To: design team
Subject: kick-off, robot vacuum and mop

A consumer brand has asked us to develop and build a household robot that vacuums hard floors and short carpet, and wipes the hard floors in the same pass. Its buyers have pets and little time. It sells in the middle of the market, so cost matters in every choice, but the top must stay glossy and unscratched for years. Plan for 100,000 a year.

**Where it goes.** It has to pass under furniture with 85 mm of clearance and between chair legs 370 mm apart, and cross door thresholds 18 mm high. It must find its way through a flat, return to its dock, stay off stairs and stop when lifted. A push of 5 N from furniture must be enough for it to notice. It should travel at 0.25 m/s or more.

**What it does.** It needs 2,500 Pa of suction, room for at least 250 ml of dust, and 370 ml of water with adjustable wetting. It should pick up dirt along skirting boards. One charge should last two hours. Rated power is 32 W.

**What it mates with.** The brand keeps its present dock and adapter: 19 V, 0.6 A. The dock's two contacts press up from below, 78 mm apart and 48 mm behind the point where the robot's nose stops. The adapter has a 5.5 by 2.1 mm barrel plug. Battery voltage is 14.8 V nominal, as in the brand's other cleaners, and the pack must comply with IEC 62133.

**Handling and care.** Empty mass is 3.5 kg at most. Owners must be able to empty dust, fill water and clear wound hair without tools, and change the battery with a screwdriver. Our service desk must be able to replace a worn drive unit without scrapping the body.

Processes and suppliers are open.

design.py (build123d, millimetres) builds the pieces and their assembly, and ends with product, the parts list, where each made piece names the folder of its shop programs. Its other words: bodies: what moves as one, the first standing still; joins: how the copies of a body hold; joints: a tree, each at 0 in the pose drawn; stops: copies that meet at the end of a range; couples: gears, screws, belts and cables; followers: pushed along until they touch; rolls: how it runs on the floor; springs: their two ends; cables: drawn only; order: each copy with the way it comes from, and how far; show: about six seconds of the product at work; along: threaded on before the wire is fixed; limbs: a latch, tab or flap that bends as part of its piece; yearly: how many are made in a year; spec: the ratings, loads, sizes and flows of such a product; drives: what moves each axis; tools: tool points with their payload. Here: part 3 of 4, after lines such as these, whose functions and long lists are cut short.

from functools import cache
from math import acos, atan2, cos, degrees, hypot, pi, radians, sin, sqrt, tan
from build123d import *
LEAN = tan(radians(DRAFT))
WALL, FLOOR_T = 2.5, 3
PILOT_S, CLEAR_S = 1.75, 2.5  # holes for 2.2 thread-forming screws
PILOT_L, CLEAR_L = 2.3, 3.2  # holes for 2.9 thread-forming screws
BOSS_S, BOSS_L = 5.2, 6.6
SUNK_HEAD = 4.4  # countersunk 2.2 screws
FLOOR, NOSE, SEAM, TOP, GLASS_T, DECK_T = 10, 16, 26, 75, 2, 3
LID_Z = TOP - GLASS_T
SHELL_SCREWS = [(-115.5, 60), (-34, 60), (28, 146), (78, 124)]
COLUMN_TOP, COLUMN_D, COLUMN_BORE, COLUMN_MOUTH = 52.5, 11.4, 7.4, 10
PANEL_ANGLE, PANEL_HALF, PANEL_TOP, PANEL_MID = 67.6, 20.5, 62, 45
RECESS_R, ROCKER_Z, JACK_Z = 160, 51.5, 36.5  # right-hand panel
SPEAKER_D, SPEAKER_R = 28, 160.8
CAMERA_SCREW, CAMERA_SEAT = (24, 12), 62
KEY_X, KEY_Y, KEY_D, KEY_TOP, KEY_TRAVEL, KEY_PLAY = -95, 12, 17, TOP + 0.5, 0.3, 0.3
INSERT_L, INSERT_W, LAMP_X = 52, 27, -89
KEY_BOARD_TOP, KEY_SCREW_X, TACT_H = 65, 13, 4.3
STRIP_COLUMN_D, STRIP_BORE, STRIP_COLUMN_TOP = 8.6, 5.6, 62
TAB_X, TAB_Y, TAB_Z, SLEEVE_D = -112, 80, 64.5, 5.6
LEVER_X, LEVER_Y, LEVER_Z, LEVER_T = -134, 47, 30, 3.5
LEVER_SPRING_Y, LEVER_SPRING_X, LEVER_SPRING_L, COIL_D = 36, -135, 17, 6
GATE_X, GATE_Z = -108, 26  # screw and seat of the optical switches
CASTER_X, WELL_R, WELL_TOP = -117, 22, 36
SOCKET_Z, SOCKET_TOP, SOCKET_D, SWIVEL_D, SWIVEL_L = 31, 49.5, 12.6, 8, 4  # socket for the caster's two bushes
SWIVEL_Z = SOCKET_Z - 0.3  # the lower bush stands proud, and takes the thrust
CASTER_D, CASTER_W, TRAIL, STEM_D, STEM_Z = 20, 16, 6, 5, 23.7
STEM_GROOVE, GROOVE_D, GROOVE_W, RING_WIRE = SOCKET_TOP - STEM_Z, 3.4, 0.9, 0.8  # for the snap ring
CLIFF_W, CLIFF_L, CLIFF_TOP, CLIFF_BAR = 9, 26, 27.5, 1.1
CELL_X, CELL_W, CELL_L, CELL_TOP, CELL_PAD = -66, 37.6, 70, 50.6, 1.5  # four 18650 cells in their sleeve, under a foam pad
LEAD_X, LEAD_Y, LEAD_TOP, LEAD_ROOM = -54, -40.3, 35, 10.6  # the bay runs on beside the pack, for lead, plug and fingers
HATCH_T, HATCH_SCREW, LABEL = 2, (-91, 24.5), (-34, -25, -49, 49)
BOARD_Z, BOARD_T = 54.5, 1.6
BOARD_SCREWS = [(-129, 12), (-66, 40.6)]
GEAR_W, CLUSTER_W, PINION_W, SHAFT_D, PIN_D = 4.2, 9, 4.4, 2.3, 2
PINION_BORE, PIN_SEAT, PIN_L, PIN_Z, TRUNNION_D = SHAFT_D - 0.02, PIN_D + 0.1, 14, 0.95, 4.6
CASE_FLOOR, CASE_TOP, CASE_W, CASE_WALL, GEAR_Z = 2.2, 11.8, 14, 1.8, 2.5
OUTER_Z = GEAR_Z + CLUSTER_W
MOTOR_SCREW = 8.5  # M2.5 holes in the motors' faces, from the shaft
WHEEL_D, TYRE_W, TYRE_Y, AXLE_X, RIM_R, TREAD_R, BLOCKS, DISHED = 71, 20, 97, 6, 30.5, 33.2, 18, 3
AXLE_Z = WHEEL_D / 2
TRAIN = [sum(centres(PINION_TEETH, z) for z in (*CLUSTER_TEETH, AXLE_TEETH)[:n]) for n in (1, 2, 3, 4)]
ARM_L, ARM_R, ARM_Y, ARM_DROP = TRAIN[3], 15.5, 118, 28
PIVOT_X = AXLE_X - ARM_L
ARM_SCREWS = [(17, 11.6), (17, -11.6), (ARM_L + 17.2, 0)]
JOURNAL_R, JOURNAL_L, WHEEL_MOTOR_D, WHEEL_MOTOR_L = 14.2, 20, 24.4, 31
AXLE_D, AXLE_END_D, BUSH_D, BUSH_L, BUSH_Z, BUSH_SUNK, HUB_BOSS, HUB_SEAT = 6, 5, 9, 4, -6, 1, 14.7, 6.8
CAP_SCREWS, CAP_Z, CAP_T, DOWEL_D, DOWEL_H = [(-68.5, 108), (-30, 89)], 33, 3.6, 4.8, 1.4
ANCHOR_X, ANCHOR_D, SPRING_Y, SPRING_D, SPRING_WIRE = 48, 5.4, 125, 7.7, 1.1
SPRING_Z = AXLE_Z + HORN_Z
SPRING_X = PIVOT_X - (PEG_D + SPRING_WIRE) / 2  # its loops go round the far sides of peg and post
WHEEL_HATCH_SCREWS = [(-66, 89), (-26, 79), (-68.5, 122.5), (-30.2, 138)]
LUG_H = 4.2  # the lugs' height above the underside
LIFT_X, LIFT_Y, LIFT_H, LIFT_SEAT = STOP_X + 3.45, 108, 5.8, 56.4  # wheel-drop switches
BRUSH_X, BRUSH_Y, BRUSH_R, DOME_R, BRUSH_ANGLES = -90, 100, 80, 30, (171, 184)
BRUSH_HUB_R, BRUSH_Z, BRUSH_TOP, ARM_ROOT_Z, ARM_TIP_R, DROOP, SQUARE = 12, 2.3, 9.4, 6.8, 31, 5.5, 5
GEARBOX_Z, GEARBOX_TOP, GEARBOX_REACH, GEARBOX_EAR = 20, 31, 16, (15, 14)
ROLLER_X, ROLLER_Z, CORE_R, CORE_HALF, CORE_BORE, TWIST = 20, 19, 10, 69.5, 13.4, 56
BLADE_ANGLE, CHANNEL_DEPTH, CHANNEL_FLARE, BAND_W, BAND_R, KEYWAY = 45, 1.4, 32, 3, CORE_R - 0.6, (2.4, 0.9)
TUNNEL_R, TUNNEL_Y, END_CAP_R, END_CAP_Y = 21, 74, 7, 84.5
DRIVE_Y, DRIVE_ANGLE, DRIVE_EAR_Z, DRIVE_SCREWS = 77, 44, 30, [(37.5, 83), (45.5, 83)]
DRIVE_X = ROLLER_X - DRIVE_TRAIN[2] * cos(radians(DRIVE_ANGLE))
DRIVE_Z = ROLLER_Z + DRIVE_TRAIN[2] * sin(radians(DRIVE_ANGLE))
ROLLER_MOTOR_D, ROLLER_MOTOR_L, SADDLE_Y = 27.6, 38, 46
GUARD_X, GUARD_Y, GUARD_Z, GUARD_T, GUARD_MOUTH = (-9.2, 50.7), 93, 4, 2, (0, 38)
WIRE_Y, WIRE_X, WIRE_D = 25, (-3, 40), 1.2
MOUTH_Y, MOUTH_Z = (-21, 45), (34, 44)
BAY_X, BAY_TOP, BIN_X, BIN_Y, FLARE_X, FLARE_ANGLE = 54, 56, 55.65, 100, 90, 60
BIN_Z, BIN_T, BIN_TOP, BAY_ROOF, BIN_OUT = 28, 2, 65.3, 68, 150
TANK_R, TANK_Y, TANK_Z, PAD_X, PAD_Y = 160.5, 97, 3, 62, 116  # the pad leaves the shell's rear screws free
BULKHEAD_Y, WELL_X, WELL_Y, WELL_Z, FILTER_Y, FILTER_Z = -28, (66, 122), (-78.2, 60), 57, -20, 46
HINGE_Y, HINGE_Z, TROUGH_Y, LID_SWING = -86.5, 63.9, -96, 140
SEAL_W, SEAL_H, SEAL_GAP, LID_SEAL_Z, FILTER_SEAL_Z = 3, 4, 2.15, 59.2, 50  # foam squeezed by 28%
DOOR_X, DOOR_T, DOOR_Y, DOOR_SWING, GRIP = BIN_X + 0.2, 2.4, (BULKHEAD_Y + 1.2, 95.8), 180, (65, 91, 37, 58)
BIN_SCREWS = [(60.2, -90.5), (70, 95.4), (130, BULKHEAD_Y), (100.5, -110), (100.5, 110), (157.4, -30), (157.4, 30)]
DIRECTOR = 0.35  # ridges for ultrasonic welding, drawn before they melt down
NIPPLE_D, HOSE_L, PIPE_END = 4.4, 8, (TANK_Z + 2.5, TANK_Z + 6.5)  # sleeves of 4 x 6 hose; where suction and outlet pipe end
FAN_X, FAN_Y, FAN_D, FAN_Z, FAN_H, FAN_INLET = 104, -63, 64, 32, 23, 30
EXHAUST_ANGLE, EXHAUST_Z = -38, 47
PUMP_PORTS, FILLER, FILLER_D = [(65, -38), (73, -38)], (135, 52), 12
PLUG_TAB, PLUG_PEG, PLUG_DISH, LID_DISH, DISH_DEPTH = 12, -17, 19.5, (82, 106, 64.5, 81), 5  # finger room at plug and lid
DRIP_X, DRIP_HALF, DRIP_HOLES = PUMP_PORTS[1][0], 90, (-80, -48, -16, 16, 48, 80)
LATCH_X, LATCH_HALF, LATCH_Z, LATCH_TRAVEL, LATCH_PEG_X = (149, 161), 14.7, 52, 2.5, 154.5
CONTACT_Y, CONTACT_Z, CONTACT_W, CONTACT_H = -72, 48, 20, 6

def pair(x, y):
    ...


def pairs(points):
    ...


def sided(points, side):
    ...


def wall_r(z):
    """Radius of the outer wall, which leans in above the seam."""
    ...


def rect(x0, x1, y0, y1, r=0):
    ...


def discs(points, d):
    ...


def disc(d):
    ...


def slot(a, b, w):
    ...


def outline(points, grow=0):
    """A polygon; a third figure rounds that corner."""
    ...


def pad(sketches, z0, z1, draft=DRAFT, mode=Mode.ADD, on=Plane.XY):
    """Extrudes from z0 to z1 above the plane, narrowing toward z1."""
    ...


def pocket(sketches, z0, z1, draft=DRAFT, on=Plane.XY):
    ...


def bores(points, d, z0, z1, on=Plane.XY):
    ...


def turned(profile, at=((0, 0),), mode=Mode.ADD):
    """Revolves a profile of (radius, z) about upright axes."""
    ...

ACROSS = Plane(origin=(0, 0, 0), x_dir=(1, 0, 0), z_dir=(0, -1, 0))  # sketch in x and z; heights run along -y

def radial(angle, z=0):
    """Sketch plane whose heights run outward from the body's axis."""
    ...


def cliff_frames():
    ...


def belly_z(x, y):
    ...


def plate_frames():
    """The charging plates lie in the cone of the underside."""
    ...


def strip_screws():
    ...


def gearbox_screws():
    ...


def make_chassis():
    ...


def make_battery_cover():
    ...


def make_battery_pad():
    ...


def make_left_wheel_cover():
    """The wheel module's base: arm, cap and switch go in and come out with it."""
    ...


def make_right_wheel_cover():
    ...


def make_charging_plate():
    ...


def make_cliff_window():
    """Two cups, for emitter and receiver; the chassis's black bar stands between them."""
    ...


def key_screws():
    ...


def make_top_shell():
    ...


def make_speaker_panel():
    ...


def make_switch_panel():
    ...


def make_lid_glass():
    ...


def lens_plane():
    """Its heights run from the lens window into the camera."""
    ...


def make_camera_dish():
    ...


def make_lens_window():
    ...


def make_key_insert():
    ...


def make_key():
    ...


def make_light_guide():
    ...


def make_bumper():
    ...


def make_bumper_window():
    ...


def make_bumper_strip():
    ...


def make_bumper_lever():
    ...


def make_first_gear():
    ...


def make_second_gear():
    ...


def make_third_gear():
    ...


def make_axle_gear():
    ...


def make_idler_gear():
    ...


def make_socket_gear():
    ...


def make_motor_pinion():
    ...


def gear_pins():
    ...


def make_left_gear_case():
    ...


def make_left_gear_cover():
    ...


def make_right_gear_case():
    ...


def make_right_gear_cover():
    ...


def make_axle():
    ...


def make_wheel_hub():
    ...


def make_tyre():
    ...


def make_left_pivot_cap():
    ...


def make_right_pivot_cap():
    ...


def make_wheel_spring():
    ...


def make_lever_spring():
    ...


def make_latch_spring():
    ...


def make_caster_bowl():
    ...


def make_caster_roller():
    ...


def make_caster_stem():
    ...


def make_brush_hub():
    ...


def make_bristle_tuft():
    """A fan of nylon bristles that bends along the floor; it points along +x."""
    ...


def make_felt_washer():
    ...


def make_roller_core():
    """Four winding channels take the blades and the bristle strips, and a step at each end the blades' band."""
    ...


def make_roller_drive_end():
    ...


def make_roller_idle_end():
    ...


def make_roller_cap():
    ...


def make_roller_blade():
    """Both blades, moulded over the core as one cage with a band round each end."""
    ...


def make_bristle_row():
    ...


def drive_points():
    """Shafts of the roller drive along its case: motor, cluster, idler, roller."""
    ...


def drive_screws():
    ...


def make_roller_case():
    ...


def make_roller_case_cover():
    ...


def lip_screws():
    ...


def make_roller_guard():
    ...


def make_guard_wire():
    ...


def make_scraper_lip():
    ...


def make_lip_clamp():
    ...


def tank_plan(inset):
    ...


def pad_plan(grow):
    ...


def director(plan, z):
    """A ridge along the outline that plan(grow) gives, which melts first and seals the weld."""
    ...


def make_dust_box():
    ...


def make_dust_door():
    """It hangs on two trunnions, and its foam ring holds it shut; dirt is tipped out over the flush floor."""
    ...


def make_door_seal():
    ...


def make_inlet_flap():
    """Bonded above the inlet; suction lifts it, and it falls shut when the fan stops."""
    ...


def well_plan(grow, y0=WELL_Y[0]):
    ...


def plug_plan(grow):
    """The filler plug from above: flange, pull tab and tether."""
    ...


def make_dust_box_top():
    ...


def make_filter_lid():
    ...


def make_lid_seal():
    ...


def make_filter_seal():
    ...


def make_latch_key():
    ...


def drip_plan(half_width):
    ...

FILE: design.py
def tank_ramp(t):
    """What is cut from the tank's lower front edge, so that it rides over sills; t inside its skin."""
    x, z = BIN_X + 1.4 * t, TANK_Z
    return pad(outline([(x - 5, z - 1), (x + 6.3, z - 1), (x - 5, z + 10.3)]), -BIN_Y, BIN_Y, 0, Mode.PRIVATE, ACROSS)


def make_water_tank():
    deck, rim = TANK_Z + 2, BIN_Z - DIRECTOR
    with BuildPart() as p:
        pad(pad_plan(0), TANK_Z, deck, 0)
        pad(tank_plan(0.01), TANK_Z, rim)
        add(tank_ramp(0), mode=Mode.SUBTRACT)
        with BuildPart(mode=Mode.SUBTRACT):
            pad(tank_plan(WALL), rim, deck)
            add(tank_ramp(2), mode=Mode.SUBTRACT)
        director(lambda grow: tank_plan(1.4 - grow), rim)
        # Drip channel, and the seat of the outlet pipe
        pad(drip_plan(5), deck - 1, deck + 1.2, 0)
        pad(drip_plan(3), deck, deck + 2.7, 0)
        pad(discs(PUMP_PORTS[1:], 5.8), deck, PIPE_END[1] - DIRECTOR, 0)
        director(lambda grow: discs(PUMP_PORTS[1:], 3.7 + 2 * grow), PIPE_END[1] - DIRECTOR)
        pocket(drip_plan(3.5), TANK_Z, TANK_Z + 1 + DIRECTOR, 0)
        pocket(drip_plan(1.3), TANK_Z, TANK_Z + 2.9, 0)
        bores(PUMP_PORTS[1:], 2, TANK_Z, PIPE_END[1])
    return p.part


def make_drip_strip():
    with BuildPart() as p:
        pad(drip_plan(3.4), 0, 1, 0)
        director(lambda grow: drip_plan(2.4 + grow), 1)
        bores([(DRIP_X, y) for y in DRIP_HOLES], 1.2, 0, 1)
    return p.part


def make_filler_plug():
    r = FILLER_D / 2
    with BuildPart() as p:
        pad(plug_plan(0), 0, 1, 0)
        turned([(r + 0.25, 0), (r + 0.25, -5), (r - 0.6, -6.5), (r - 1.8, -6.5), (r - 1.7, 0)])
        turned([(0, 0), (1.4, 0), (1.4, -1), (1.75, -1.2), (0.8, -3.2), (0, -3.2)], [(0, PLUG_PEG)])  # barb of the tether
        bores([(0, 0)], 1, -1, 1)  # lets air in as the tank empties
    return p.part


def make_mop_pad():
    with BuildPart() as p:
        pad(pad_plan(1), 0, 2, 0)
    return p.part


def make_pad_binding():
    """A tape that is sewn round the pad's edge."""
    with BuildPart() as p:
        pad(pad_plan(2.4), 0, 2.4, 0)
        pocket(pad_plan(1), 0, 2.4, 0)
    return p.part


def make_fan_gasket():
    with BuildPart() as p:
        pad(disc(FAN_INLET + 15), 0, 3, 0)
        bores([(0, 0)], FAN_INLET, 0, 3)
    return p.part


def make_mouth_gasket():
    (y0, y1), half = MOUTH_Y, (MOUTH_Z[1] - MOUTH_Z[0]) / 2
    with BuildPart() as p:
        pad(rect(y0 - 6, y1 + 6, -half - 4, half + 7, 4), 0, 3, 0)
        pocket(rect(y0, y1, -half + 0.5, half, 3), 0, 3, 0)
    return p.part


# ---------------------------------------------------------------- circuit boards

SOCKET_H = 8
SOCKETS = {  # reference: ways, x, y, turn; 2 mm pitch
    "J3": (2, -132, 26, 90), "J4": (2, -61, 21.9, 90),
    "J5": (6, -69, -65, 0), "J6": (6, -69, 65, 0),
    "J10": (4, -61, -31, 90), "J11": (3, -132, 0, 90), "J12": (3, -84, -65, 0), "J13": (3, -84, 65, 0), "J14": (10, -132, -26, 90),
    "J15": (3, -131, -42.2, 90), "J16": (3, -131, 42.2, 90), "J17": (3, -104, -65, 0), "J18": (3, -104, 65, 0),
    "J20": (5, -61, -16, 90), "J21": (2, -61, -53, 90),
}
SMALL_PITCH, SMALL_SOCKET_H = 1.5, 5.6
SMALL_SOCKETS = {"J7": (2, -94, -65, 0), "J8": (2, -94, 65, 0), "J19": (4, -61.1, 12.9, 90)}  # reference: ways, x, y, turn
POWER_SOCKETS, POWER_PLUG_L, POWER_H = {"J1": (3, 0.4), "J2": (2, 30.8)}, 7, 4.4  # reference: ways, y; 3 mm pitch, mouths at the rear edge
ROLLER_SOCKET, ROLLER_PLUG_H = (-61, 53), 9.8  # J9, 2.5 mm pitch
BOARD_REAR, PEG_HOLE = -56, 3
MAIN_OUTLINE = [(BOARD_REAR, -70), (BOARD_REAR, 70), (-124, 70), (-137, 47), (-137, -47), (-124, -70)]
ENCODER_Z, ENCODER_T, ENCODER_TAIL, TERMINAL_X = -33, 1, 19, 8.5


def make_main_board():
    with BuildPart() as p:
        pad(outline(MAIN_OUTLINE), 0, BOARD_T, 0)
        bores(pairs(BOARD_SCREWS), CLEAR_L, 0, BOARD_T)
        bores(pair(*SHELL_SCREWS[0]), BOSS_L + 2, 0, BOARD_T)
        bores([(BOARD_REAR - 4.6, y) for _, y in POWER_SOCKETS.values()], PEG_HOLE, 0, BOARD_T)
    return p.part


def make_key_board():
    with BuildPart() as p:
        pad(rect(-KEY_SCREW_X - 4, KEY_SCREW_X + 4, -19, 19), 0, BOARD_T, 0)
        bores([(-KEY_SCREW_X, 0), (KEY_SCREW_X, 0)], 2.7, 0, BOARD_T)
    return p.part


def make_encoder_board():
    with BuildPart() as p:
        pad(rect(-11, 11, -9, ENCODER_TAIL), 0, ENCODER_T, 0)
        bores([(0, 0)], 4, 0, ENCODER_T)
        bores([(-TERMINAL_X, 0), (TERMINAL_X, 0)], 1.6, 0, ENCODER_T)
    return p.part


def make_cliff_board():
    with BuildPart() as p:
        pad(rect(-CLIFF_W / 2 - 0.5, CLIFF_W / 2 + 0.5, -CLIFF_L / 2 - 0.5, CLIFF_L / 2 + 0.5), 0, ENCODER_T, 0)
    return p.part


# ---------------------------------------------------------------- bought parts

def make_screw(d, length, head, high, tip=0.8):
    with BuildPart() as p:
        turned([(0, -length), (0.1 * d if tip > 0.5 else 0.38 * d, -length), (d / 2, tip * d - length), (d / 2, 0), (head / 2, 0), (head / 2, 0.5 * high), (min(head / 3, d * 0.7), high), (0, high)])
        pocket([rect(-d / 2, d / 2, -0.25, 0.25), rect(-0.25, 0.25, -d / 2, d / 2)], high, 0.4 * high, 0)
    return p.part


def make_sunk_screw():
    with BuildPart() as p:
        turned([(0, -9.5), (0.22, -9.5), (1.1, -7.7), (1.1, 1.1 - SUNK_HEAD / 2), (1.9, 1.9 - SUNK_HEAD / 2), (1.9, 0), (0, 0)])
        pocket([rect(-1, 1, -0.22, 0.22), rect(-0.22, 0.22, -1, 1)], 0, -0.7, 0)
    return p.part


def make_flange_screw():
    with BuildPart() as p:
        add(make_screw(2.9, 6.5, 5.5, 2.4))
        pad(disc(9), 0, 0.7, 0)
    return p.part


def make_ring(bore, d, long):
    with BuildPart() as p:
        pad(disc(d), 0, long, 0)
        if bore:
            bores([(0, 0)], bore, 0, long)
    return p.part


def make_bush(bore, d, long):
    with BuildPart() as p:
        add(make_ring(bore + 0.02, d, long))
        chamfer(p.edges().filter_by(GeomType.CIRCLE), 0.3)
    return p.part


def make_pin(d, long):
    with BuildPart() as p:
        pad(disc(d), 0, long, 0)
        chamfer(p.edges().filter_by(GeomType.CIRCLE), d / 10)
    return p.part


def make_snap_ring():
    with BuildPart() as p:
        Torus(STEM_D / 2, RING_WIRE / 2)
        pocket(rect(0, 5, -1.4, 1.4), -1, 1, 0)
    return p.part


def make_motor(d, long):
    """A can motor; its face lies on z = 0."""
    with BuildPart() as p:
        bore = SHAFT_D / 2 + 0.03
        turned([(bore, -long), (d / 2, -long, 0.6), (d / 2, 0, 0.8), (3.2, 0), (3.2, 1.7), (bore, 1.7)])
        pad(discs([(-TERMINAL_X, 0), (TERMINAL_X, 0)], 1.5), -long, -long - 3.4, 0)
        bores([(0, 0)], d - 8, 5 - long, -5)
        bores(pair(0, MOTOR_SCREW), 2.5, -3.5, 0)
        pocket([rect(-4, 4, s * (d / 2 - 1.5), s * d) for s in (-1, 1)], 5 - long, 7.5 - long, 0)
    return p.part


def make_armature(d, long, tail):
    with BuildPart() as p:
        pad(disc(SHAFT_D), -long - tail, 7, 0)
        chamfer(p.edges().filter_by(GeomType.CIRCLE), 0.2)
        pad(disc(d - 8.6), 5.2 - long, -5.2, 0)
    return p.part


def make_gearmotor():
    """Side brush unit; its output stands on the z axis and its motor toward -y."""
    with BuildPart() as p:
        pad([slot((0, 0), (0, -GEARBOX_REACH), 20), discs([(0, -GEARBOX_REACH)], 23)], GEARBOX_Z, GEARBOX_TOP, 0)
        pad(disc(14), FLOOR + FLOOR_T + 1.7, GEARBOX_Z, 0)
        ears = [(s * GEARBOX_EAR[0], -GEARBOX_EAR[1]) for s in (-1, 1)]
        pad(slot(*ears, 7), GEARBOX_TOP - 2, GEARBOX_TOP, 0)
        turned([(0, GEARBOX_TOP), (11.5, GEARBOX_TOP), (11.5, 52, 1), (3, 52), (3, 53), (0, 53)], [(0, -GEARBOX_REACH)])
        bores(ears, CLEAR_L, GEARBOX_TOP - 2, GEARBOX_TOP)
        bores([(0, 0)], 8.1, FLOOR, GEARBOX_TOP - 3)
    return p.part


def make_gearmotor_output():
    with BuildPart() as p:
        pad(disc(8), BRUSH_TOP, GEARBOX_TOP - 3.1, 0)
        pad(rect(-SQUARE / 2, SQUARE / 2, -SQUARE / 2, SQUARE / 2), BRUSH_TOP, 5)
        pocket(rect(-0.8, 0.8, -5, 5), 5, BRUSH_TOP + 2.5, 0)  # the slit end is 0.4 wider when free, and springs in the hub; drawn as fitted
    return p.part


def make_blower():
    r = FAN_D / 2
    with BuildPart() as p:
        pad([disc(FAN_D), rect(0, 34, -r, -12)], 0, FAN_H, 0)
        pocket([disc(FAN_D - 3), rect(0, 35, -r + 1.5, -13.5)], 5, FAN_H - 2.5, 0)
        bores([(0, 0)], FAN_INLET - 2, FAN_H - 3, FAN_H)
        bores([(0, 0)], 3.06, 1, 5)
    return p.part

def make_impeller():
    with BuildPart() as p:
        turned([(0, 1.1), (1.5, 1.1), (1.5, 5.5), (26, 5.5), (26, 6.7), (11, 6.7), (9, 14, 2), (0, 14)])
        pad([Rot(0, 0, a) * slot((12.5, 0), (22, -12), 1) for a in range(0, 360, 40)], 6.5, FAN_H - 3.2, 0)
    return p.part


def make_pump():
    (x0, y), (x1, _) = PUMP_PORTS
    with BuildPart() as p:
        pad(rect(x0 - 4, x1 + 4, y - 6, y + 6, 2), 0, 10, 0)
        pad(discs([((x0 + x1) / 2, y)], 12), 10, 25, 0)
        turned([(0, 0), (NIPPLE_D / 2, 0), (NIPPLE_D / 2, -8), (1.8, -9), (0, -9)], PUMP_PORTS)
        bores(PUMP_PORTS, 2, -9, 4)
        pocket(rect(x0, x1, y - 1, y + 1), 2, 4, 0)
    return p.part


def make_filter(thick):
    """A pleated filter or a mesh in its frame."""
    inset = SEAL_GAP + 0.1 if thick > 5 else 0.5
    x0, x1, y0, y1 = WELL_X[0] + inset, WELL_X[1] - inset, FILTER_Y + inset, WELL_Y[1] - inset
    with BuildPart() as p:
        pad(well_plan(-inset, FILTER_Y), 0, thick, 0)
        if thick > 5:
            folds = [y0 + 4.7 + 4 * k for k in range(int((y1 - y0 - 6) / 4))]
            for z0, z1, shift in ((thick + 0.1, 1, 0), (-0.1, thick - 1, 2)):
                pocket([outline([(y + shift - 1.6, z0), (y + shift + 1.6, z0), (y + shift, z1)]) for y in folds], x0 + 3, x1 - 3, 0, Plane.YZ)
            pad(rect((x0 + x1) / 2 - 0.8, (x0 + x1) / 2 + 0.8, y0 + 25, y1 - 12), 1, thick + 7, 0)  # grip
        else:
            pocket([rect(x0 + 3, x1 - 3, y, y + 35) for y in (y0 + 3, y1 - 38)], 0.3, thick, 0)
    return p.part


def make_block(long, wide, high, r=0):
    with BuildPart() as p:
        pad(rect(-long / 2, long / 2, -wide / 2, wide / 2, r), 0, high, 0)
    return p.part


def make_battery():
    r = CELL_W / 4
    with BuildPart() as p:
        pad(discs([(x, z) for x in (-r, r) for z in (r, 3 * r)], 2 * r - 0.1), -CELL_L / 2, CELL_L / 2, 0, on=ACROSS)
        pad(rect(-CELL_W / 2 + 2, CELL_W / 2 - 2, 2, CELL_W - 2, 7), -CELL_L / 2, CELL_L / 2, 0, on=ACROSS)
    return p.part


def make_socket(ways):
    """A keyed header with its plug."""
    with BuildPart() as p:
        pad(rect(-ways - 1, ways + 1, -2.25, 2.25), 0, 6, 0)
        pad(rect(-ways - 0.4, ways + 0.4, -1.6, 1.6), 6, SOCKET_H, 0)
        pocket(rect(-ways + 1, ways - 1, -3, -1.7), 2, 6, 0)
    return p.part


def make_small_socket(ways):
    """A keyed JST ZH header with its plug."""
    half = SMALL_PITCH * (ways + 1) / 2
    with BuildPart() as p:
        pad(rect(-half, half, -1.75, 1.75), 0, 4.5, 0)
        pad(rect(0.5 - half, half - 0.5, -1.25, 1.25), 4.5, SMALL_SOCKET_H, 0)
        pocket(rect(1.5 - half, half - 1.5, -2, -1.3), 1.5, 4.5, 0)
    return p.part


def make_roller_plug():
    """A keyed header of 2.5 mm pitch with its plug."""
    with BuildPart() as p:
        pad(rect(-3.7, 3.7, -2.85, 2.85), 0, 7, 0)
        pad(rect(-2.9, 2.9, -2.05, 2.05), 7, ROLLER_PLUG_H, 0)
        pocket([rect(x - 0.5, x + 0.5, -3, -2.1) for x in (-1.5, 1.5)], 3, 7, 0)
    return p.part


def make_power_socket(ways):
    """A latching right-angle header with its plug, which points along +x from the mouth."""
    half = 1.5 * ways
    with BuildPart() as p:
        pad(rect(-9.9, 0, -half - 1.8, half + 1.8), 0, POWER_H, 0)
        pad(rect(0, POWER_PLUG_L, -half - 0.4, half + 0.4), 0.2, POWER_H - 0.2, 0)
        pad(outline([(-4, POWER_H), (3, POWER_H - 0.3), (6.5, POWER_H + 2), (-4, POWER_H + 1.8)]), -1.7, 1.7, 0, on=ACROSS)
    return p.part


def make_battery_connector():
    """A panel socket with two sprung ears, and the battery's plug in it; its flange lies on z = 0."""
    with BuildPart() as p:
        pad(rect(-4.9, 4.9, -2, 2), -15, -1.5, 0)
        pad(rect(-5.9, 5.9, -3.2, 3.2), -1.5, 0, 0)
        pad(rect(-3.4, 3.4, -2, 2), 0, 9.5, 0)
        for s in (-1, 1):
            ear = [(3, 9.5), (4.4, 9.5), (5.55, 2.9), (5.55, 2.25), (5, 2.25), (5, 0.3), (4.3, 0.3), (4, 8.2), (3, 8.2)]
            pad(outline([(s * x, z) for x, z in ear]), -1.5, 1.5, 0, on=ACROSS)
    return p.part


def make_contacts(pins):
    """Four spring pins, or their four lands, in a block for a 20 x 6 window."""
    with BuildPart() as p:
        pad(rect(0.03 - CONTACT_W / 2, CONTACT_W / 2 - 0.03, 0.03 - CONTACT_H / 2, CONTACT_H / 2 - 0.03), -4.5, 0, 0)
        pad(discs([(x, 0) for x in (-6, -2, 2, 6)], 1.5 if pins else 3), 0, BIN_X - BAY_X + 0.5 if pins else 0.1, 0)
    return p.part


def make_microswitch():
    """Its plunger points along +x."""
    with BuildPart() as p:
        pad(rect(-3.25, 3.25, -6.4, 6.4), -LIFT_H / 2, LIFT_H / 2, 0)
        bores(pair(-1.75, 3.25), 2, -3, 3)
        pocket(rect(0.2, 3.3, 1.05, 4.15), -0.65, 0.65, 0)
    return p.part


def make_optical_switch():
    mid = LEVER_Z + LEVER_T / 2 - GATE_Z
    with BuildPart() as p:
        pad(rect(-16, 3.5, -3, 3), 0, 2, 0)
        pad(rect(-16, -6, -3, 3), 2, 2 * mid, 0)
        pocket(rect(-17, -10, -4, 4), mid - 2.5, mid + 2.5, 0)
        bores([(0, 0)], CLEAR_S, 0, 2)
    return p.part


def make_tact_switch():
    with BuildPart() as p:
        add(make_block(6, 6, 3.5))
        bores([(0, 0)], 3.56, 2 - KEY_TRAVEL, 3.5)
    return p.part


def make_camera():
    on, (x, y) = lens_plane(), CAMERA_SCREW
    with BuildPart() as p:
        pad(disc(8), 2.2, 9, 0, on=on)
        pad(rect(-6, 6, -6, 6), 9, 14, 0, on=on)
        pad(rect(-10, 10, -7.5, 7.5), 14, 15.6, 0, on=on)
        pad([rect(17.5, x + 4, -9, 9), slot((x, -y), (x, y), 8)], CAMERA_SEAT - 1.6, CAMERA_SEAT, 0)
        bores(pair(x, y), CLEAR_S, CAMERA_SEAT - 2, CAMERA_SEAT)
    return p.part


def make_sensor_strip():
    r = lambda z: wall_r(z) - WALL - 0.02
    with BuildPart() as p:
        turned([(r(41) - 0.4, 41), (r(41), 41), (r(51), 51), (r(51) - 0.4, 51)])
        pad(rect(-200, -32, -200, 200), 40, 52, 0, Mode.INTERSECT)
        for angle in (0, 17, 31, 52, 74):
            for s in {angle, -angle}:
                pad(rect(-5, 5, -2.5, 2.5), r(46) - 0.3, r(46) - 3, 0, on=radial(180 + s, 46))
    return p.part


def make_speaker():
    with BuildPart() as p:
        turned([(0, -1.8), (12.5, -0.2), (12.5, 0), (SPEAKER_D / 2, 0), (SPEAKER_D / 2, -3), (7, -4.5), (7, -7), (0, -7)])
    return p.part


def make_rocker():
    with BuildPart() as p:
        pad(rect(-9.5, 9.5, -6.35, 6.35), 0, -11, 0)
        pad(rect(-10.5, 10.5, -7.5, 7.5), 0, 2, 0)
        pad([rect(x - 0.4, x + 0.4, -2.4, 2.4) for x in (-3.5, 3.5)], -11, -17.1, 0)
        pad(outline([(-8.3, 2), (8.3, 2), (8.3, 5.1), (-8.3, 3.1)]), -5, 5, 0, on=ACROSS)
    return p.part


def make_jack():
    with BuildPart() as p:
        turned([(0, -13), (3.25, -13), (3.25, -8), (4, -8), (4, 0), (5, 0), (5, 2), (2.85, 2), (2.85, -7), (1, -7), (1, 0.5), (0, 0.5)])
    return p.part


def make_jack_nut():
    with BuildPart() as p:
        with BuildSketch():
            RegularPolygon(6.5, 6, major_radius=False)
            Circle(4, mode=Mode.SUBTRACT)
        extrude(amount=4)
    return p.part


# ---------------------------------------------------------------- assembly

def frame(origin, z_dir, x_dir=(1, 0, 0)):
    return Plane(origin=origin, x_dir=x_dir, z_dir=z_dir).location


SIDES = (-1, 1)  # left, right
FLIP = Rot(180, 0, 0)
ARMS = [frame((PIVOT_X, s * ARM_Y, AXLE_Z), (0, s, 0)) for s in SIDES]
HUBS = [frame((AXLE_X, s * TYRE_Y, AXLE_Z), (0, s, 0)) for s in SIDES]
DRIVE = frame((DRIVE_X, DRIVE_Y, DRIVE_Z), (0, 1, 0))
DRIVE_SHAFTS = [DRIVE * Pos(*p) * Rot(0, 0, DRIVE_ANGLE) for p in drive_points()]
ROLLER = frame((ROLLER_X, 0, ROLLER_Z), (0, 1, 0)) * Rot(0, 0, DRIVE_ANGLE)
CORE = ROLLER * Rot(0, 0, BLADE_ANGLE)
IDLE_END = ROLLER * FLIP * Pos(0, 0, CORE_HALF)
BRUSHES = [Pos(BRUSH_X, s * BRUSH_Y) * Rot(0, 0, a) for s, a in zip(SIDES, BRUSH_ANGLES)]
GEARMOTORS = [Pos(BRUSH_X, s * BRUSH_Y) * Rot(0, 0, 90 - 90 * s) for s in SIDES]
LIFTS = [frame((LIFT_X, s * LIFT_Y, LIFT_SEAT + LIFT_H / 2), (0, 0, -s), (-1, 0, 0)) for s in SIDES]
FAN = Pos(FAN_X, FAN_Y, FAN_Z) * Rot(0, 0, EXHAUST_ANGLE)
LEVER_MID, BOARD_TOP, BIN_DECK = LEVER_Z + LEVER_T / 2, BOARD_Z + BOARD_T, BIN_Z + BIN_T
MOUTH_MID = sum(MOUTH_Z) / 2
DOOR_BACK = Plane.YZ.offset(DOOR_X + DOOR_T).location


def down(points, z):
    return [Pos(x, y, z) for x, y in points]


def up(points, z):
    return [Pos(x, y, z) * FLIP for x, y in points]


# Thread-forming screws by what they hold
SMALL_SCREWS = {
    "left arm": [ARMS[0] * Pos(x, y, CASE_W) for x, y in ARM_SCREWS],
    "right arm": [ARMS[1] * Pos(x, y, CASE_W) for x, y in ARM_SCREWS],
    "roller case": [DRIVE * Pos(x, y, CASE_W) for x, y in drive_screws()],
    "wheel covers": [Pos(x, y, belly_z(x, y) + LUG_H - 1.6) * FLIP for x, y in pairs(WHEEL_HATCH_SCREWS)],
    "battery cover": up(pair(*HATCH_SCREW), FLOOR + 2),
    "bumper strip": up(strip_screws(), STRIP_COLUMN_TOP - 1.8),
    "camera": up(pair(*CAMERA_SCREW), CAMERA_SEAT - 1.6),
    "key board": up(key_screws(), KEY_BOARD_TOP - BOARD_T),
    "optical switches": down(pair(GATE_X, LEVER_Y), GATE_Z + 2),
}
SUNK_SCREWS = {"lip": up(lip_screws(), GUARD_Z), "box top": down(BIN_SCREWS, BIN_TOP + 2)}
LARGE_SCREWS = {
    "shell": up(pairs(SHELL_SCREWS), COLUMN_TOP - WALL),
    "main board": down(pairs(BOARD_SCREWS), BOARD_TOP),
    "left cap": down(sided(CAP_SCREWS, -1), CAP_Z + CAP_T),
    "right cap": down(CAP_SCREWS, CAP_Z + CAP_T),
    "gearmotors": down(gearbox_screws(), GEARBOX_TOP),
    "roller drive": down(DRIVE_SCREWS, DRIVE_EAR_Z + 2.8),
}
FLANGE_SCREWS = {
    "tabs": up(pair(TAB_X, TAB_Y), TAB_Z - 0.2),
    "levers": down(pair(LEVER_X, LEVER_Y), LEVER_Z + LEVER_T + 0.2),
}


def each(places, piece):
    places = [p for group in places.values() for p in group] if isinstance(places, dict) else places
    return [place * piece for place in places]


def sockets(ways, series=SOCKETS):
    return [Pos(x, y, BOARD_TOP) * Rot(0, 0, turn) for n, x, y, turn in series.values() if n == ways]


if __name__ == "__main__":
    assembly = Compound(children=[
        Location() * make_chassis(),  # Chassis-1
        Location() * make_top_shell(),  # Top shell-1
        Pos(0, 0, LID_Z) * make_lid_glass(),  # Lid glass-1
        Rot(0, 0, -PANEL_ANGLE) * make_speaker_panel(),  # Speaker panel-1
        Rot(0, 0, PANEL_ANGLE) * make_switch_panel(),  # Switch panel-1
        radial(-PANEL_ANGLE, PANEL_MID).offset(SPEAKER_R).location * make_speaker(),  # Speaker-1
        radial(PANEL_ANGLE, ROCKER_Z).offset(RECESS_R).location * make_rocker(),  # Main switch-1
        radial(PANEL_ANGLE, JACK_Z).offset(RECESS_R).location * make_jack(),  # Charging socket-1
        radial(PANEL_ANGLE, JACK_Z).offset(RECESS_R - 6).location * make_jack_nut(),  # Socket nut-1
        Location() * make_camera_dish(),  # Camera dish-1
        lens_plane().location * make_lens_window(),  # Lens window-1
        Location() * make_camera(),  # Camera-1
        Pos(KEY_X, 0, LID_Z) * make_key_insert(),  # Key insert-1
        Pos(LAMP_X, 0, LID_Z) * make_light_guide(),  # Light guide-1
        *each(down(pair(KEY_X, KEY_Y), LID_Z), make_key()),  # Key
        Pos(KEY_X, 0, KEY_BOARD_TOP - BOARD_T) * make_key_board(),  # Key board-1
        *each(down(pair(KEY_X, KEY_Y), KEY_BOARD_TOP), make_tact_switch()),  # Tact switch
        *each(down(pair(KEY_X, KEY_Y), KEY_BOARD_TOP + 2), make_ring(0, 3.5, TACT_H - 2)),  # Tact plunger
        Location() * make_bumper(),  # Bumper-1
        Location() * make_bumper_window(),  # Bumper window-1
        Location() * make_bumper_strip(),  # Bumper strip-1
        Location() * make_sensor_strip(),  # Sensor strip-1
        *each([Pos(LEVER_X, s * LEVER_Y, LEVER_MID) * Rot(90 - 90 * s, 0, 0) for s in SIDES], make_bumper_lever()),  # Bumper lever
        *each([frame((LEVER_SPRING_X, s * LEVER_SPRING_Y, LEVER_MID), (1, 0, 0), (0, 1, 0)) for s in SIDES], make_lever_spring()),  # Lever spring
        *each(down(pair(GATE_X, LEVER_Y), GATE_Z), make_optical_switch()),  # Optical switch
        *each([f * Rot(0, 0, 90) for f in plate_frames()], make_charging_plate()),  # Charging plate
        *each([f * Pos(0, 0, NOSE) for f in cliff_frames()], make_cliff_window()),  # Cliff window
        *each([f * Pos(0, 0, CLIFF_TOP + ENCODER_T) * FLIP for f in cliff_frames()], make_cliff_board()),  # Cliff board
        Pos(CELL_X, 0, FLOOR + HATCH_T) * make_battery(),  # Battery-1
        Pos(CELL_X, 0, CELL_TOP - CELL_PAD) * make_battery_pad(),  # Battery pad-1
        Pos(LEAD_X, LEAD_Y, LEAD_TOP) * make_battery_connector(),  # Battery connector-1
        Pos(0, 0, FLOOR) * make_battery_cover(),  # Battery cover-1
        Pos(0, 0, BOARD_Z) * make_main_board(),  # Main board-1
        *each(sockets(2), make_socket(2)),  # Plug 2-way
        *each(sockets(3), make_socket(3)),  # Plug 3-way
        *each(sockets(4), make_socket(4)),  # Plug 4-way
        *each(sockets(5), make_socket(5)),  # Plug 5-way
        *each(sockets(6), make_socket(6)),  # Plug 6-way
        *each(sockets(10), make_socket(10)),  # Plug 10-way
        *each(sockets(2, SMALL_SOCKETS), make_small_socket(2)),  # Small plug 2-way
        *each(sockets(4, SMALL_SOCKETS), make_small_socket(4)),  # Small plug 4-way
        Pos(*ROLLER_SOCKET, BOARD_TOP) * Rot(0, 0, 90) * make_roller_plug(),  # Roller plug-1
        Pos(BOARD_REAR, POWER_SOCKETS["J1"][1], BOARD_TOP) * make_power_socket(3),  # Battery plug-1
        Pos(BOARD_REAR, POWER_SOCKETS["J2"][1], BOARD_TOP) * make_power_socket(2),  # Switch plug-1
        Pos(CASTER_X, 0) * make_caster_bowl(),  # Caster bowl-1
        Pos(CASTER_X, 0, STEM_Z) * make_caster_stem(),  # Caster stem-1
        *each([Pos(CASTER_X, 0, z) for z in (SWIVEL_Z, SOCKET_TOP - SWIVEL_L)], make_bush(STEM_D, SWIVEL_D, SWIVEL_L)),  # Caster bush
        Pos(CASTER_X, 0, SOCKET_TOP + GROOVE_W / 2) * make_snap_ring(),  # Caster ring-1
        frame((CASTER_X + TRAIL, 0, CASTER_D / 2), (0, 1, 0)) * make_caster_roller(),  # Caster roller-1
        frame((CASTER_X + TRAIL, -14, CASTER_D / 2), (0, 1, 0)) * make_pin(3, 28),  # Caster pin-1
        ARMS[0] * make_left_gear_case(),  # Left gear case-1
        ARMS[1] * make_right_gear_case(),  # Right gear case-1
        ARMS[0] * Pos(0, 0, CASE_TOP) * make_left_gear_cover(),  # Left gear cover-1
        ARMS[1] * Pos(0, 0, CASE_TOP) * make_right_gear_cover(),  # Right gear cover-1
        *each(ARMS, make_motor(WHEEL_MOTOR_D, WHEEL_MOTOR_L)),  # Wheel motor
        *each(ARMS, make_armature(WHEEL_MOTOR_D, WHEEL_MOTOR_L, 7.5)),  # Wheel armature
        *each([ARMS[0] * Pos(0, 0, ENCODER_Z) * Rot(0, 180, 0), ARMS[1] * Pos(0, 0, ENCODER_Z) * FLIP], make_encoder_board()),  # Encoder board
        *each([a * Pos(0, 0, -38.5) for a in ARMS], make_ring(SHAFT_D - 0.03, 14, 2.5)),  # Encoder magnet
        *each([a * Pos(0, 0, GEAR_Z + PINION_W) * FLIP for a in (*ARMS, DRIVE_SHAFTS[0])], make_motor_pinion()),  # Motor pinion
        *each([a * Pos(TRAIN[0], 0, GEAR_Z) for a in ARMS], make_first_gear()),  # First gear
        *each([a * Pos(TRAIN[1], 0, OUTER_Z) * FLIP for a in ARMS], make_second_gear()),  # Second gear
        DRIVE_SHAFTS[2] * Pos(0, 0, OUTER_Z) * FLIP * make_idler_gear(),  # Idler gear-1
        *each([a * Pos(0, 0, GEAR_Z) for a in (*[a * Pos(TRAIN[2], 0) for a in ARMS], DRIVE_SHAFTS[1])], make_third_gear()),  # Third gear
        *each([a * Pos(ARM_L, 0, OUTER_Z) * FLIP for a in ARMS], make_axle_gear()),  # Axle gear
        *each([a * Pos(*p, PIN_Z) for a in ARMS for p in gear_pins()] + [a * Pos(0, 0, PIN_Z) for a in DRIVE_SHAFTS[1:3]], make_pin(PIN_D, PIN_L)),  # Gear pin
        *each([a * Pos(0, y, CASE_FLOOR) for a in (*ARMS, DRIVE_SHAFTS[0]) for y in (-MOTOR_SCREW, MOTOR_SCREW)], make_screw(2.5, 5, 5, 2.1, 0.12)),  # Motor screw
        *each([a * Pos(ARM_L, 0, z) for a in ARMS for z in (BUSH_Z, CASE_TOP - BUSH_SUNK)], make_bush(AXLE_D, BUSH_D, BUSH_L)),  # Bush
        *each(HUBS, make_axle()),  # Axle
        *each(HUBS, make_wheel_hub()),  # Wheel hub
        *each(HUBS, make_tyre()),  # Tyre
        Location() * make_left_wheel_cover(),  # Left wheel cover-1
        Location() * make_right_wheel_cover(),  # Right wheel cover-1
        Location() * make_left_pivot_cap(),  # Left pivot cap-1
        Location() * make_right_pivot_cap(),  # Right pivot cap-1
        *each([frame((SPRING_X, s * SPRING_Y, SPRING_Z), (1, 0, 0), (0, 1, 0)) for s in SIDES], make_wheel_spring()),  # Wheel spring
        *each(LIFTS, make_microswitch()),  # Lift switch
        *each([f * Pos(3.05, 2.6, -0.6) for f in LIFTS], make_block(2.8, 3, 1.2)),  # Lift plunger
        *each(GEARMOTORS, make_gearmotor()),  # Brush gearmotor
        *each(BRUSHES, make_gearmotor_output()),  # Brush shaft
        *each(down(pair(BRUSH_X, BRUSH_Y), FLOOR + FLOOR_T), make_felt_washer()),  # Felt washer
        *each(BRUSHES, make_brush_hub()),  # Brush hub
        *each([b * Rot(0, 0, a) for b in BRUSHES for a in (0, 120, 240)], make_bristle_tuft()),  # Bristle tuft
        DRIVE * make_roller_case(),  # Roller case-1
        DRIVE * Pos(0, 0, CASE_TOP) * make_roller_case_cover(),  # Roller case cover-1
        DRIVE_SHAFTS[0] * make_motor(ROLLER_MOTOR_D, ROLLER_MOTOR_L),  # Roller motor-1
        DRIVE_SHAFTS[0] * make_armature(ROLLER_MOTOR_D, ROLLER_MOTOR_L, 1),  # Roller armature-1
        DRIVE_SHAFTS[3] * Pos(0, 0, OUTER_Z) * FLIP * make_socket_gear(),  # Socket gear-1
        DRIVE_SHAFTS[3] * Pos(0, 0, 1) * make_ring(10, 12.9, 5),  # Drive bearing inner-1
        DRIVE_SHAFTS[3] * Pos(0, 0, 1) * make_ring(13, 19, 5),  # Drive bearing outer-1
        CORE * make_roller_core(),  # Roller core-1
        ROLLER * Pos(0, 0, CORE_HALF) * make_roller_drive_end(),  # Roller drive end-1
        IDLE_END * make_roller_idle_end(),  # Roller idle end-1
        IDLE_END * Pos(0, 0, -1.5) * make_pin(3, 14),  # Roller pin-1
        IDLE_END * Pos(0, 0, 7.5) * make_ring(3, 4.3, 3),  # Cap bearing inner-1
        IDLE_END * Pos(0, 0, 7.5) * make_ring(4.4, 7, 3),  # Cap bearing outer-1
        IDLE_END * Pos(0, 0, TUNNEL_Y + 0.5 - CORE_HALF) * make_roller_cap(),  # Roller cap-1
        CORE * make_roller_blade(),  # Roller blade-1
        *each([CORE * Rot(0, 0, a) for a in (90, 270)], make_bristle_row()),  # Bristle row
        Location() * make_roller_guard(),  # Roller guard-1
        *each(down(pair(0, WIRE_Y), 0), make_guard_wire()),  # Guard wire
        Location() * make_scraper_lip(),  # Scraper lip-1
        Location() * make_lip_clamp(),  # Lip clamp-1
        frame((BAY_X - (MOUTH_MID - FLOOR) * LEAN, 0, MOUTH_MID), (1, 0, LEAN), (0, 1, 0)) * make_mouth_gasket(),  # Mouth gasket-1
        frame((BAY_X - 0.4, CONTACT_Y, CONTACT_Z), (1, 0, 0), (0, 1, 0)) * make_contacts(True),  # Bay contacts-1
        frame((BIN_X + 0.2, CONTACT_Y, CONTACT_Z), (-1, 0, 0), (0, 1, 0)) * make_contacts(False),  # Bin contacts-1
        Location() * make_dust_box(),  # Dust box-1
        Location() * make_dust_box_top(),  # Dust box top-1
        Location() * make_dust_door(),  # Dust door-1
        DOOR_BACK * make_door_seal(),  # Door seal-1
        DOOR_BACK * make_inlet_flap(),  # Inlet flap-1
        Location() * make_filter_lid(),  # Filter lid-1
        *each([frame((x, HINGE_Y, HINGE_Z), (1, 0, 0), (0, 1, 0)) for x in (WELL_X[0] - 3.4, WELL_X[1] - 6.6)], make_pin(PIN_D, 10)),  # Hinge pin
        Pos(0, 0, FILTER_Z) * make_filter(1.5),  # Mesh filter-1
        Pos(0, 0, FILTER_Z + 1.5) * make_filter(10),  # Pleated filter-1
        Pos(0, 0, FILTER_SEAL_Z) * make_filter_seal(),  # Filter seal-1
        Pos(0, 0, LID_SEAL_Z) * make_lid_seal(),  # Lid seal-1
        FAN * make_blower(),  # Blower-1
        FAN * make_impeller(),  # Impeller-1
        *each([Pos(FAN_X, FAN_Y, z) for z in (BIN_DECK, WELL_Z - 3)], make_fan_gasket()),  # Fan gasket
        Location() * make_latch_key(),  # Latch key-1
        Pos(LATCH_PEG_X, 0, BIN_DECK) * make_latch_spring(),  # Latch spring-1
        Pos(0, 0, BIN_DECK) * make_pump(),  # Pump-1
        *each(down(PUMP_PORTS, BIN_DECK - HOSE_L), make_ring(4, 6, HOSE_L)),  # Hose
        Location() * make_water_tank(),  # Water tank-1
        Pos(0, 0, TANK_Z) * make_drip_strip(),  # Drip strip-1
        Pos(*FILLER, BIN_TOP + 1) * make_filler_plug(),  # Filler plug-1
        *each([Pos(88, 0, 2), Pos(128, 0, 2)], make_block(16, 120, 1)),  # Hook tape
        Location() * make_mop_pad(),  # Mop pad-1
        Location() * make_pad_binding(),  # Pad binding-1
        *each(SMALL_SCREWS, make_screw(2.2, 6.5, 4.2, 1.8)),  # Small screw
        *each(SUNK_SCREWS, make_sunk_screw()),  # Sunk screw
        *each(LARGE_SCREWS, make_screw(2.9, 9.5, 5.5, 2.4)),  # Large screw
        *each(FLANGE_SCREWS, make_flange_screw()),  # Flange screw
    ])


# ---------------------------------------------------------------- product

BLACK, GLOSS, SMOKED = "#161616 plastic", "#050505 plastic", "#232326 plastic"
YELLOW, RED, WHITE, GREY = "#f5ab24 plastic", "#e8461a plastic", "#ece9df plastic", "#3c3c3c plastic"
POM, WIRE_STEEL, HEADED = "acetal (POM)", "spring steel", "cold-heading steel C10C"
MADE = {
    ("ABS", BLACK): ["Chassis", "Top shell", "Speaker panel", "Switch panel", "Camera dish", "Bumper", "Bumper strip", "Battery cover", "Left wheel cover", "Right wheel cover",
                     "Left gear case", "Right gear case", "Left gear cover", "Right gear cover", "Left pivot cap", "Right pivot cap", "Roller case", "Roller cap"],
    ("PC", GLOSS): ["Bumper window", "Cliff window", "Key"],
    ("PC", SMOKED): ["Key insert"],
    ("PC", "clear"): ["Lens window", "Light guide"],
    ("ABS", SMOKED): ["Dust box", "Dust box top", "Dust door", "Filter lid"],
    ("ABS", "#4f8fd6 plastic"): ["Water tank", "Drip strip"],
    ("ABS", YELLOW): ["Roller guard", "Lip clamp", "Latch key"],
    ("ABS", RED): ["Roller core"],
    ("PA6", RED): ["Roller drive end", "Roller idle end"],
    (POM, WHITE): ["First gear", "Second gear", "Third gear", "Axle gear", "Idler gear", "Socket gear", "Bumper lever"],
    ("PA6", BLACK): ["Caster bowl", "Caster roller", "Wheel hub", "Roller case cover"],
    ("PA6", GREY): ["Brush hub"],
    ("TPE", "black rubber"): ["Tyre"],
    ("TPE", "#f06a1e rubber"): ["Roller blade"],
    ("rubber NBR", "black rubber"): ["Scraper lip", "Inlet flap"],
    ("silicone", "#4f8fd6 rubber"): ["Filler plug"],
    ("foam", "black rubber"): ["Fan gasket", "Mouth gasket", "Filter seal", "Lid seal", "Door seal", "Battery pad"],
    ("felt", "grey felt"): ["Felt washer"],
    ("fabric", "#c5e2f2 fabric"): ["Mop pad"],
    ("brass C360", "brass"): ["Motor pinion"],
    (HEADED, "zinc steel"): ["Axle", "Caster stem"],
    ("steel DC01", "nickel"): ["Charging plate"],
    ("stainless steel 304", "stainless steel"): ["Guard wire"],
    (WIRE_STEEL, "steel"): ["Wheel spring", "Lever spring", "Latch spring"],
    ("FR4", "green plastic"): ["Main board", "Key board", "Encoder board", "Cliff board"],
}


def bought(name, finish, material, grams, **more):
    return {"bought": name, "finish": finish, "material": material, "grams": grams, **more}


MOTOR_THREADS = [{"male": False, "d": 2.5, "pitch": 0.45, "from": [0, y, 0], "to": [0, y, -3.5]} for y in (-MOTOR_SCREW, MOTOR_SCREW)]
WHEEL_MOTOR = "brushed DC motor 370, 14.4 V 3 W, 4200 rpm, with 2.3 shaft and M2.5 holes 17 apart"
ROLLER_MOTOR = "brushed DC motor 385, 14.4 V 9 W, 8500 rpm, with 2.3 shaft and M2.5 holes 17 apart"
GEARMOTOR, BLOWER = "gear motor 14.4 V 1 W, 40:1, 150 rpm", "brushless blower motor with driver 14.4 V 16 W, 2500 Pa"
TACT, MICRO = "tact switch 6 x 6 x 4.3, 1.6 N", "microswitch 12.8 x 5.8, 1.2 stroke, 30 V 0.1 A"
pieces = {name: {"folder": name.lower().replace(" ", "_"), "material": material, "finish": finish} for (material, finish), names in MADE.items() for name in names}
for name in ("Charging plate", "Guard wire"):
    pieces[name]["set"] = True
pieces |= {
    "Lid glass": bought("toughened glass 300 x 2, cut to size", GLOSS, "glass", 324),
    "Speaker": bought("loudspeaker 28 mm, 8 ohm 1 W", "steel", "steel", 9),
    "Main switch": {"bought": "SWITCH rocker"},
    "Charging socket": {"bought": "JACK 5.5x2.1"},
    "Socket nut": {"bought": "ISO4035 M8x1"},
    "Camera": bought("wide-angle mapping camera module with vision processor, 3.3 V 0.5 W", BLACK, "PC", 8),
    "Tact switch": bought(TACT, "steel", "PA6", 0.25),
    "Tact plunger": bought(TACT, BLACK, "PA6", 0.03),
    "Sensor strip": bought("flexible infrared sensor strip, 9 pairs in a switched 3 x 3 matrix and 2 dock receivers, 3.3 V", "#1c3a22 plastic", "PET", 9),
    "Optical switch": bought("slotted optical switch 3.3 V, 5 mm gap", BLACK, "PC", 1.2),
    "Battery": bought("lithium-ion battery pack 14.8 V 3200 mAh, four 18650 cells with protection board and thermistor", "#2b5fb8 plastic", "steel", 200),
    **{f"Plug {n}-way": bought(f"JST PH {n}-way header with plug", WHITE, "PA6", 0.1 * n) for n in (2, 3, 4, 5, 6, 10)},
    **{f"Small plug {n}-way": bought(f"JST ZH {n}-way header with plug, 1 A", WHITE, "PA6", 0.05 * n) for n in (2, 4)},
    "Roller plug": bought("JST XH 2-way header with plug, 3 A", WHITE, "PA6", 0.4),
    "Battery plug": bought("Micro-Fit 3-way header with plug, 8 A", BLACK, "PA6", 2),
    "Battery connector": bought("3-way panel-mount socket with plug, 3 mm pitch, 8 A", BLACK, "PA6", 2),
    "Switch plug": bought("Micro-Fit 2-way header with plug, 8 A", BLACK, "PA6", 1.5),
    "Caster ring": bought("round-wire snap ring 5 x 0.8", "steel", "spring steel", 0.05, flexible=True),
    "Caster pin": bought("pin 3 x 28 with knurled ends", "stainless steel", "stainless steel", 1.6),
    "Gear pin": {"bought": "ISO2338 2x14"},
    "Roller pin": bought("pin 3 x 14, half knurled", "stainless steel", "stainless steel", 0.8),
    "Hinge pin": bought("knurled hinge pin 2 x 10", "stainless steel", "stainless steel", 0.25),
    "Wheel motor": bought(WHEEL_MOTOR, "zinc steel", "steel", 42, threads=MOTOR_THREADS),
    "Wheel armature": bought(WHEEL_MOTOR, "steel", "steel", 18),
    "Roller motor": bought(ROLLER_MOTOR, "zinc steel", "steel", 58, threads=MOTOR_THREADS),
    "Roller armature": bought(ROLLER_MOTOR, "steel", "steel", 30),
    "Encoder magnet": bought("plastic-bonded ring magnet 14 x 2.3 x 2.5, 12 poles", GREY, "ferrite", 1.5),
    "Bush": bought("sintered bronze bush 6 x 9 x 4", "bronze", "sintered bronze", 1),
    "Caster bush": bought("sintered bronze bush 5 x 8 x 4", "bronze", "sintered bronze", 0.8),
    "Lift switch": bought(MICRO, BLACK, "PA6", 0.5),
    "Lift plunger": bought(MICRO, RED, "PA6", 0.02),
    "Brush gearmotor": bought(GEARMOTOR, WHITE, "steel", 46),
    "Brush shaft": bought(GEARMOTOR, WHITE, POM, 2),
    "Bristle tuft": bought("nylon bristle tuft, 56 long", GREY, "PA6", 0.4, flexible=True),
    "Bristle row": bought("nylon bristle strip, 132 long", BLACK, "PA6", 3, flexible=True),
    "Drive bearing inner": {"bought": "BEARING 6800"},
    "Drive bearing outer": {"bought": "BEARING 6800"},
    "Cap bearing inner": {"bought": "BEARING 683"},
    "Cap bearing outer": {"bought": "BEARING 683"},
    "Bay contacts": bought("spring-pin connector, 4 ways, 2 A", BLACK, "PA6", 1.5),

    "Bin contacts": bought("contact block for a spring-pin connector, 4 ways, 2 A", BLACK, "PA6", 1.2),
    "Mesh filter": bought("nylon mesh pre-filter 79 x 55", GREY, "PA6", 3),
    "Pleated filter": bought("pleated HEPA filter 75.5 x 51.5 x 10 with grip", WHITE, "paper", 11),
    "Blower": bought(BLOWER, "#d8d8e6 plastic", "PA6", 85),
    "Impeller": bought(BLOWER, WHITE, "PA6", 25),
    "Pump": bought("diaphragm water pump 14.4 V 1 W, 10 ml/min", WHITE, "ABS", 16),
    "Hose": bought("silicone hose 4 x 6", "#dfe6ea rubber", "silicone", 0.15),
    "Hook tape": bought("hook-and-loop tape 16 x 120", WHITE, "fabric", 1),
    "Pad binding": bought("polyester binding tape", "#eef3f6 fabric", "fabric", 1),
    "Motor screw": {"bought": "ISO7045 M2.5x5"},  # with a locking patch
    "Small screw": {"bought": "TAPPING 2.2x6.5"},
    "Sunk screw": bought("countersunk thread-forming screw 2.2 x 9.5", "zinc steel", "steel", 0.25, threads=[{"male": True, "d": 2.2, "pitch": -0.8, "from": [0, 0, -1.1], "to": [0, 0, -9.5]}]),
    "Large screw": {"bought": "TAPPING 2.9x9.5"},
    "Flange screw": bought("washer-head thread-forming screw 2.9 x 6.5", "zinc steel", "steel", 0.8, threads=[{"male": True, "d": 2.9, "pitch": -1.3, "from": [0, 0, 0], "to": [0, 0, -6.5]}]),
}


def copies(name, *numbers):
    return [f"{name}-{n}" for n in numbers]


def one(*names):
    return [f"{name}-1" for name in names]


def screws(job):
    for name, jobs in (("Small screw", SMALL_SCREWS), ("Sunk screw", SUNK_SCREWS), ("Large screw", LARGE_SCREWS), ("Flange screw", FLANGE_SCREWS)):
        flat = [key for key, places in jobs.items() for _ in places]
        if job in jobs:
            return [f"{name}-{k + 1}" for k, key in enumerate(flat) if key == job]


def plug(reference):
    name, series = ("Plug", SOCKETS) if reference in SOCKETS else ("Small plug", SMALL_SOCKETS)
    ways = series[reference][0]
    return f"{name} {ways}-way-{[r for r, s in series.items() if s[0] == ways].index(reference) + 1}"


PLUGS = [*one("Battery plug", "Switch plug", "Roller plug"), *[plug(reference) for reference in SOCKETS | SMALL_SOCKETS]]


def put(names, way=None, travel=30, **more):
    step = {"put": [names] if isinstance(names, str) else names, **more}
    return step | {"from": list(way), "travel": travel} if way else step


def group(name, *steps):
    return {"group": name, "steps": list(steps)}


def joint(name, on, at, axis, kind="hinge", **more):
    return {"name": name, "type": kind, "on": on, "moves": name, "at": list(at), "axis": list(axis), **more}


def mesh(follows, drive, teeth, driver_teeth, between):
    return {"follows": follows, "drive": drive, "ratio": -driver_teeth / teeth, "between": between}


ABOVE, BELOW, AHEAD, BEHIND, LEFT, RIGHT = (0, 0, 1), (0, 0, -1), (-1, 0, 0), (1, 0, 0), (0, -1, 0), (0, 1, 0)
bodies = {"body": one("Chassis")}
joints, couples, stops, followers, springs, drives, joins, bench = [], [], [], [], [], [], [], []
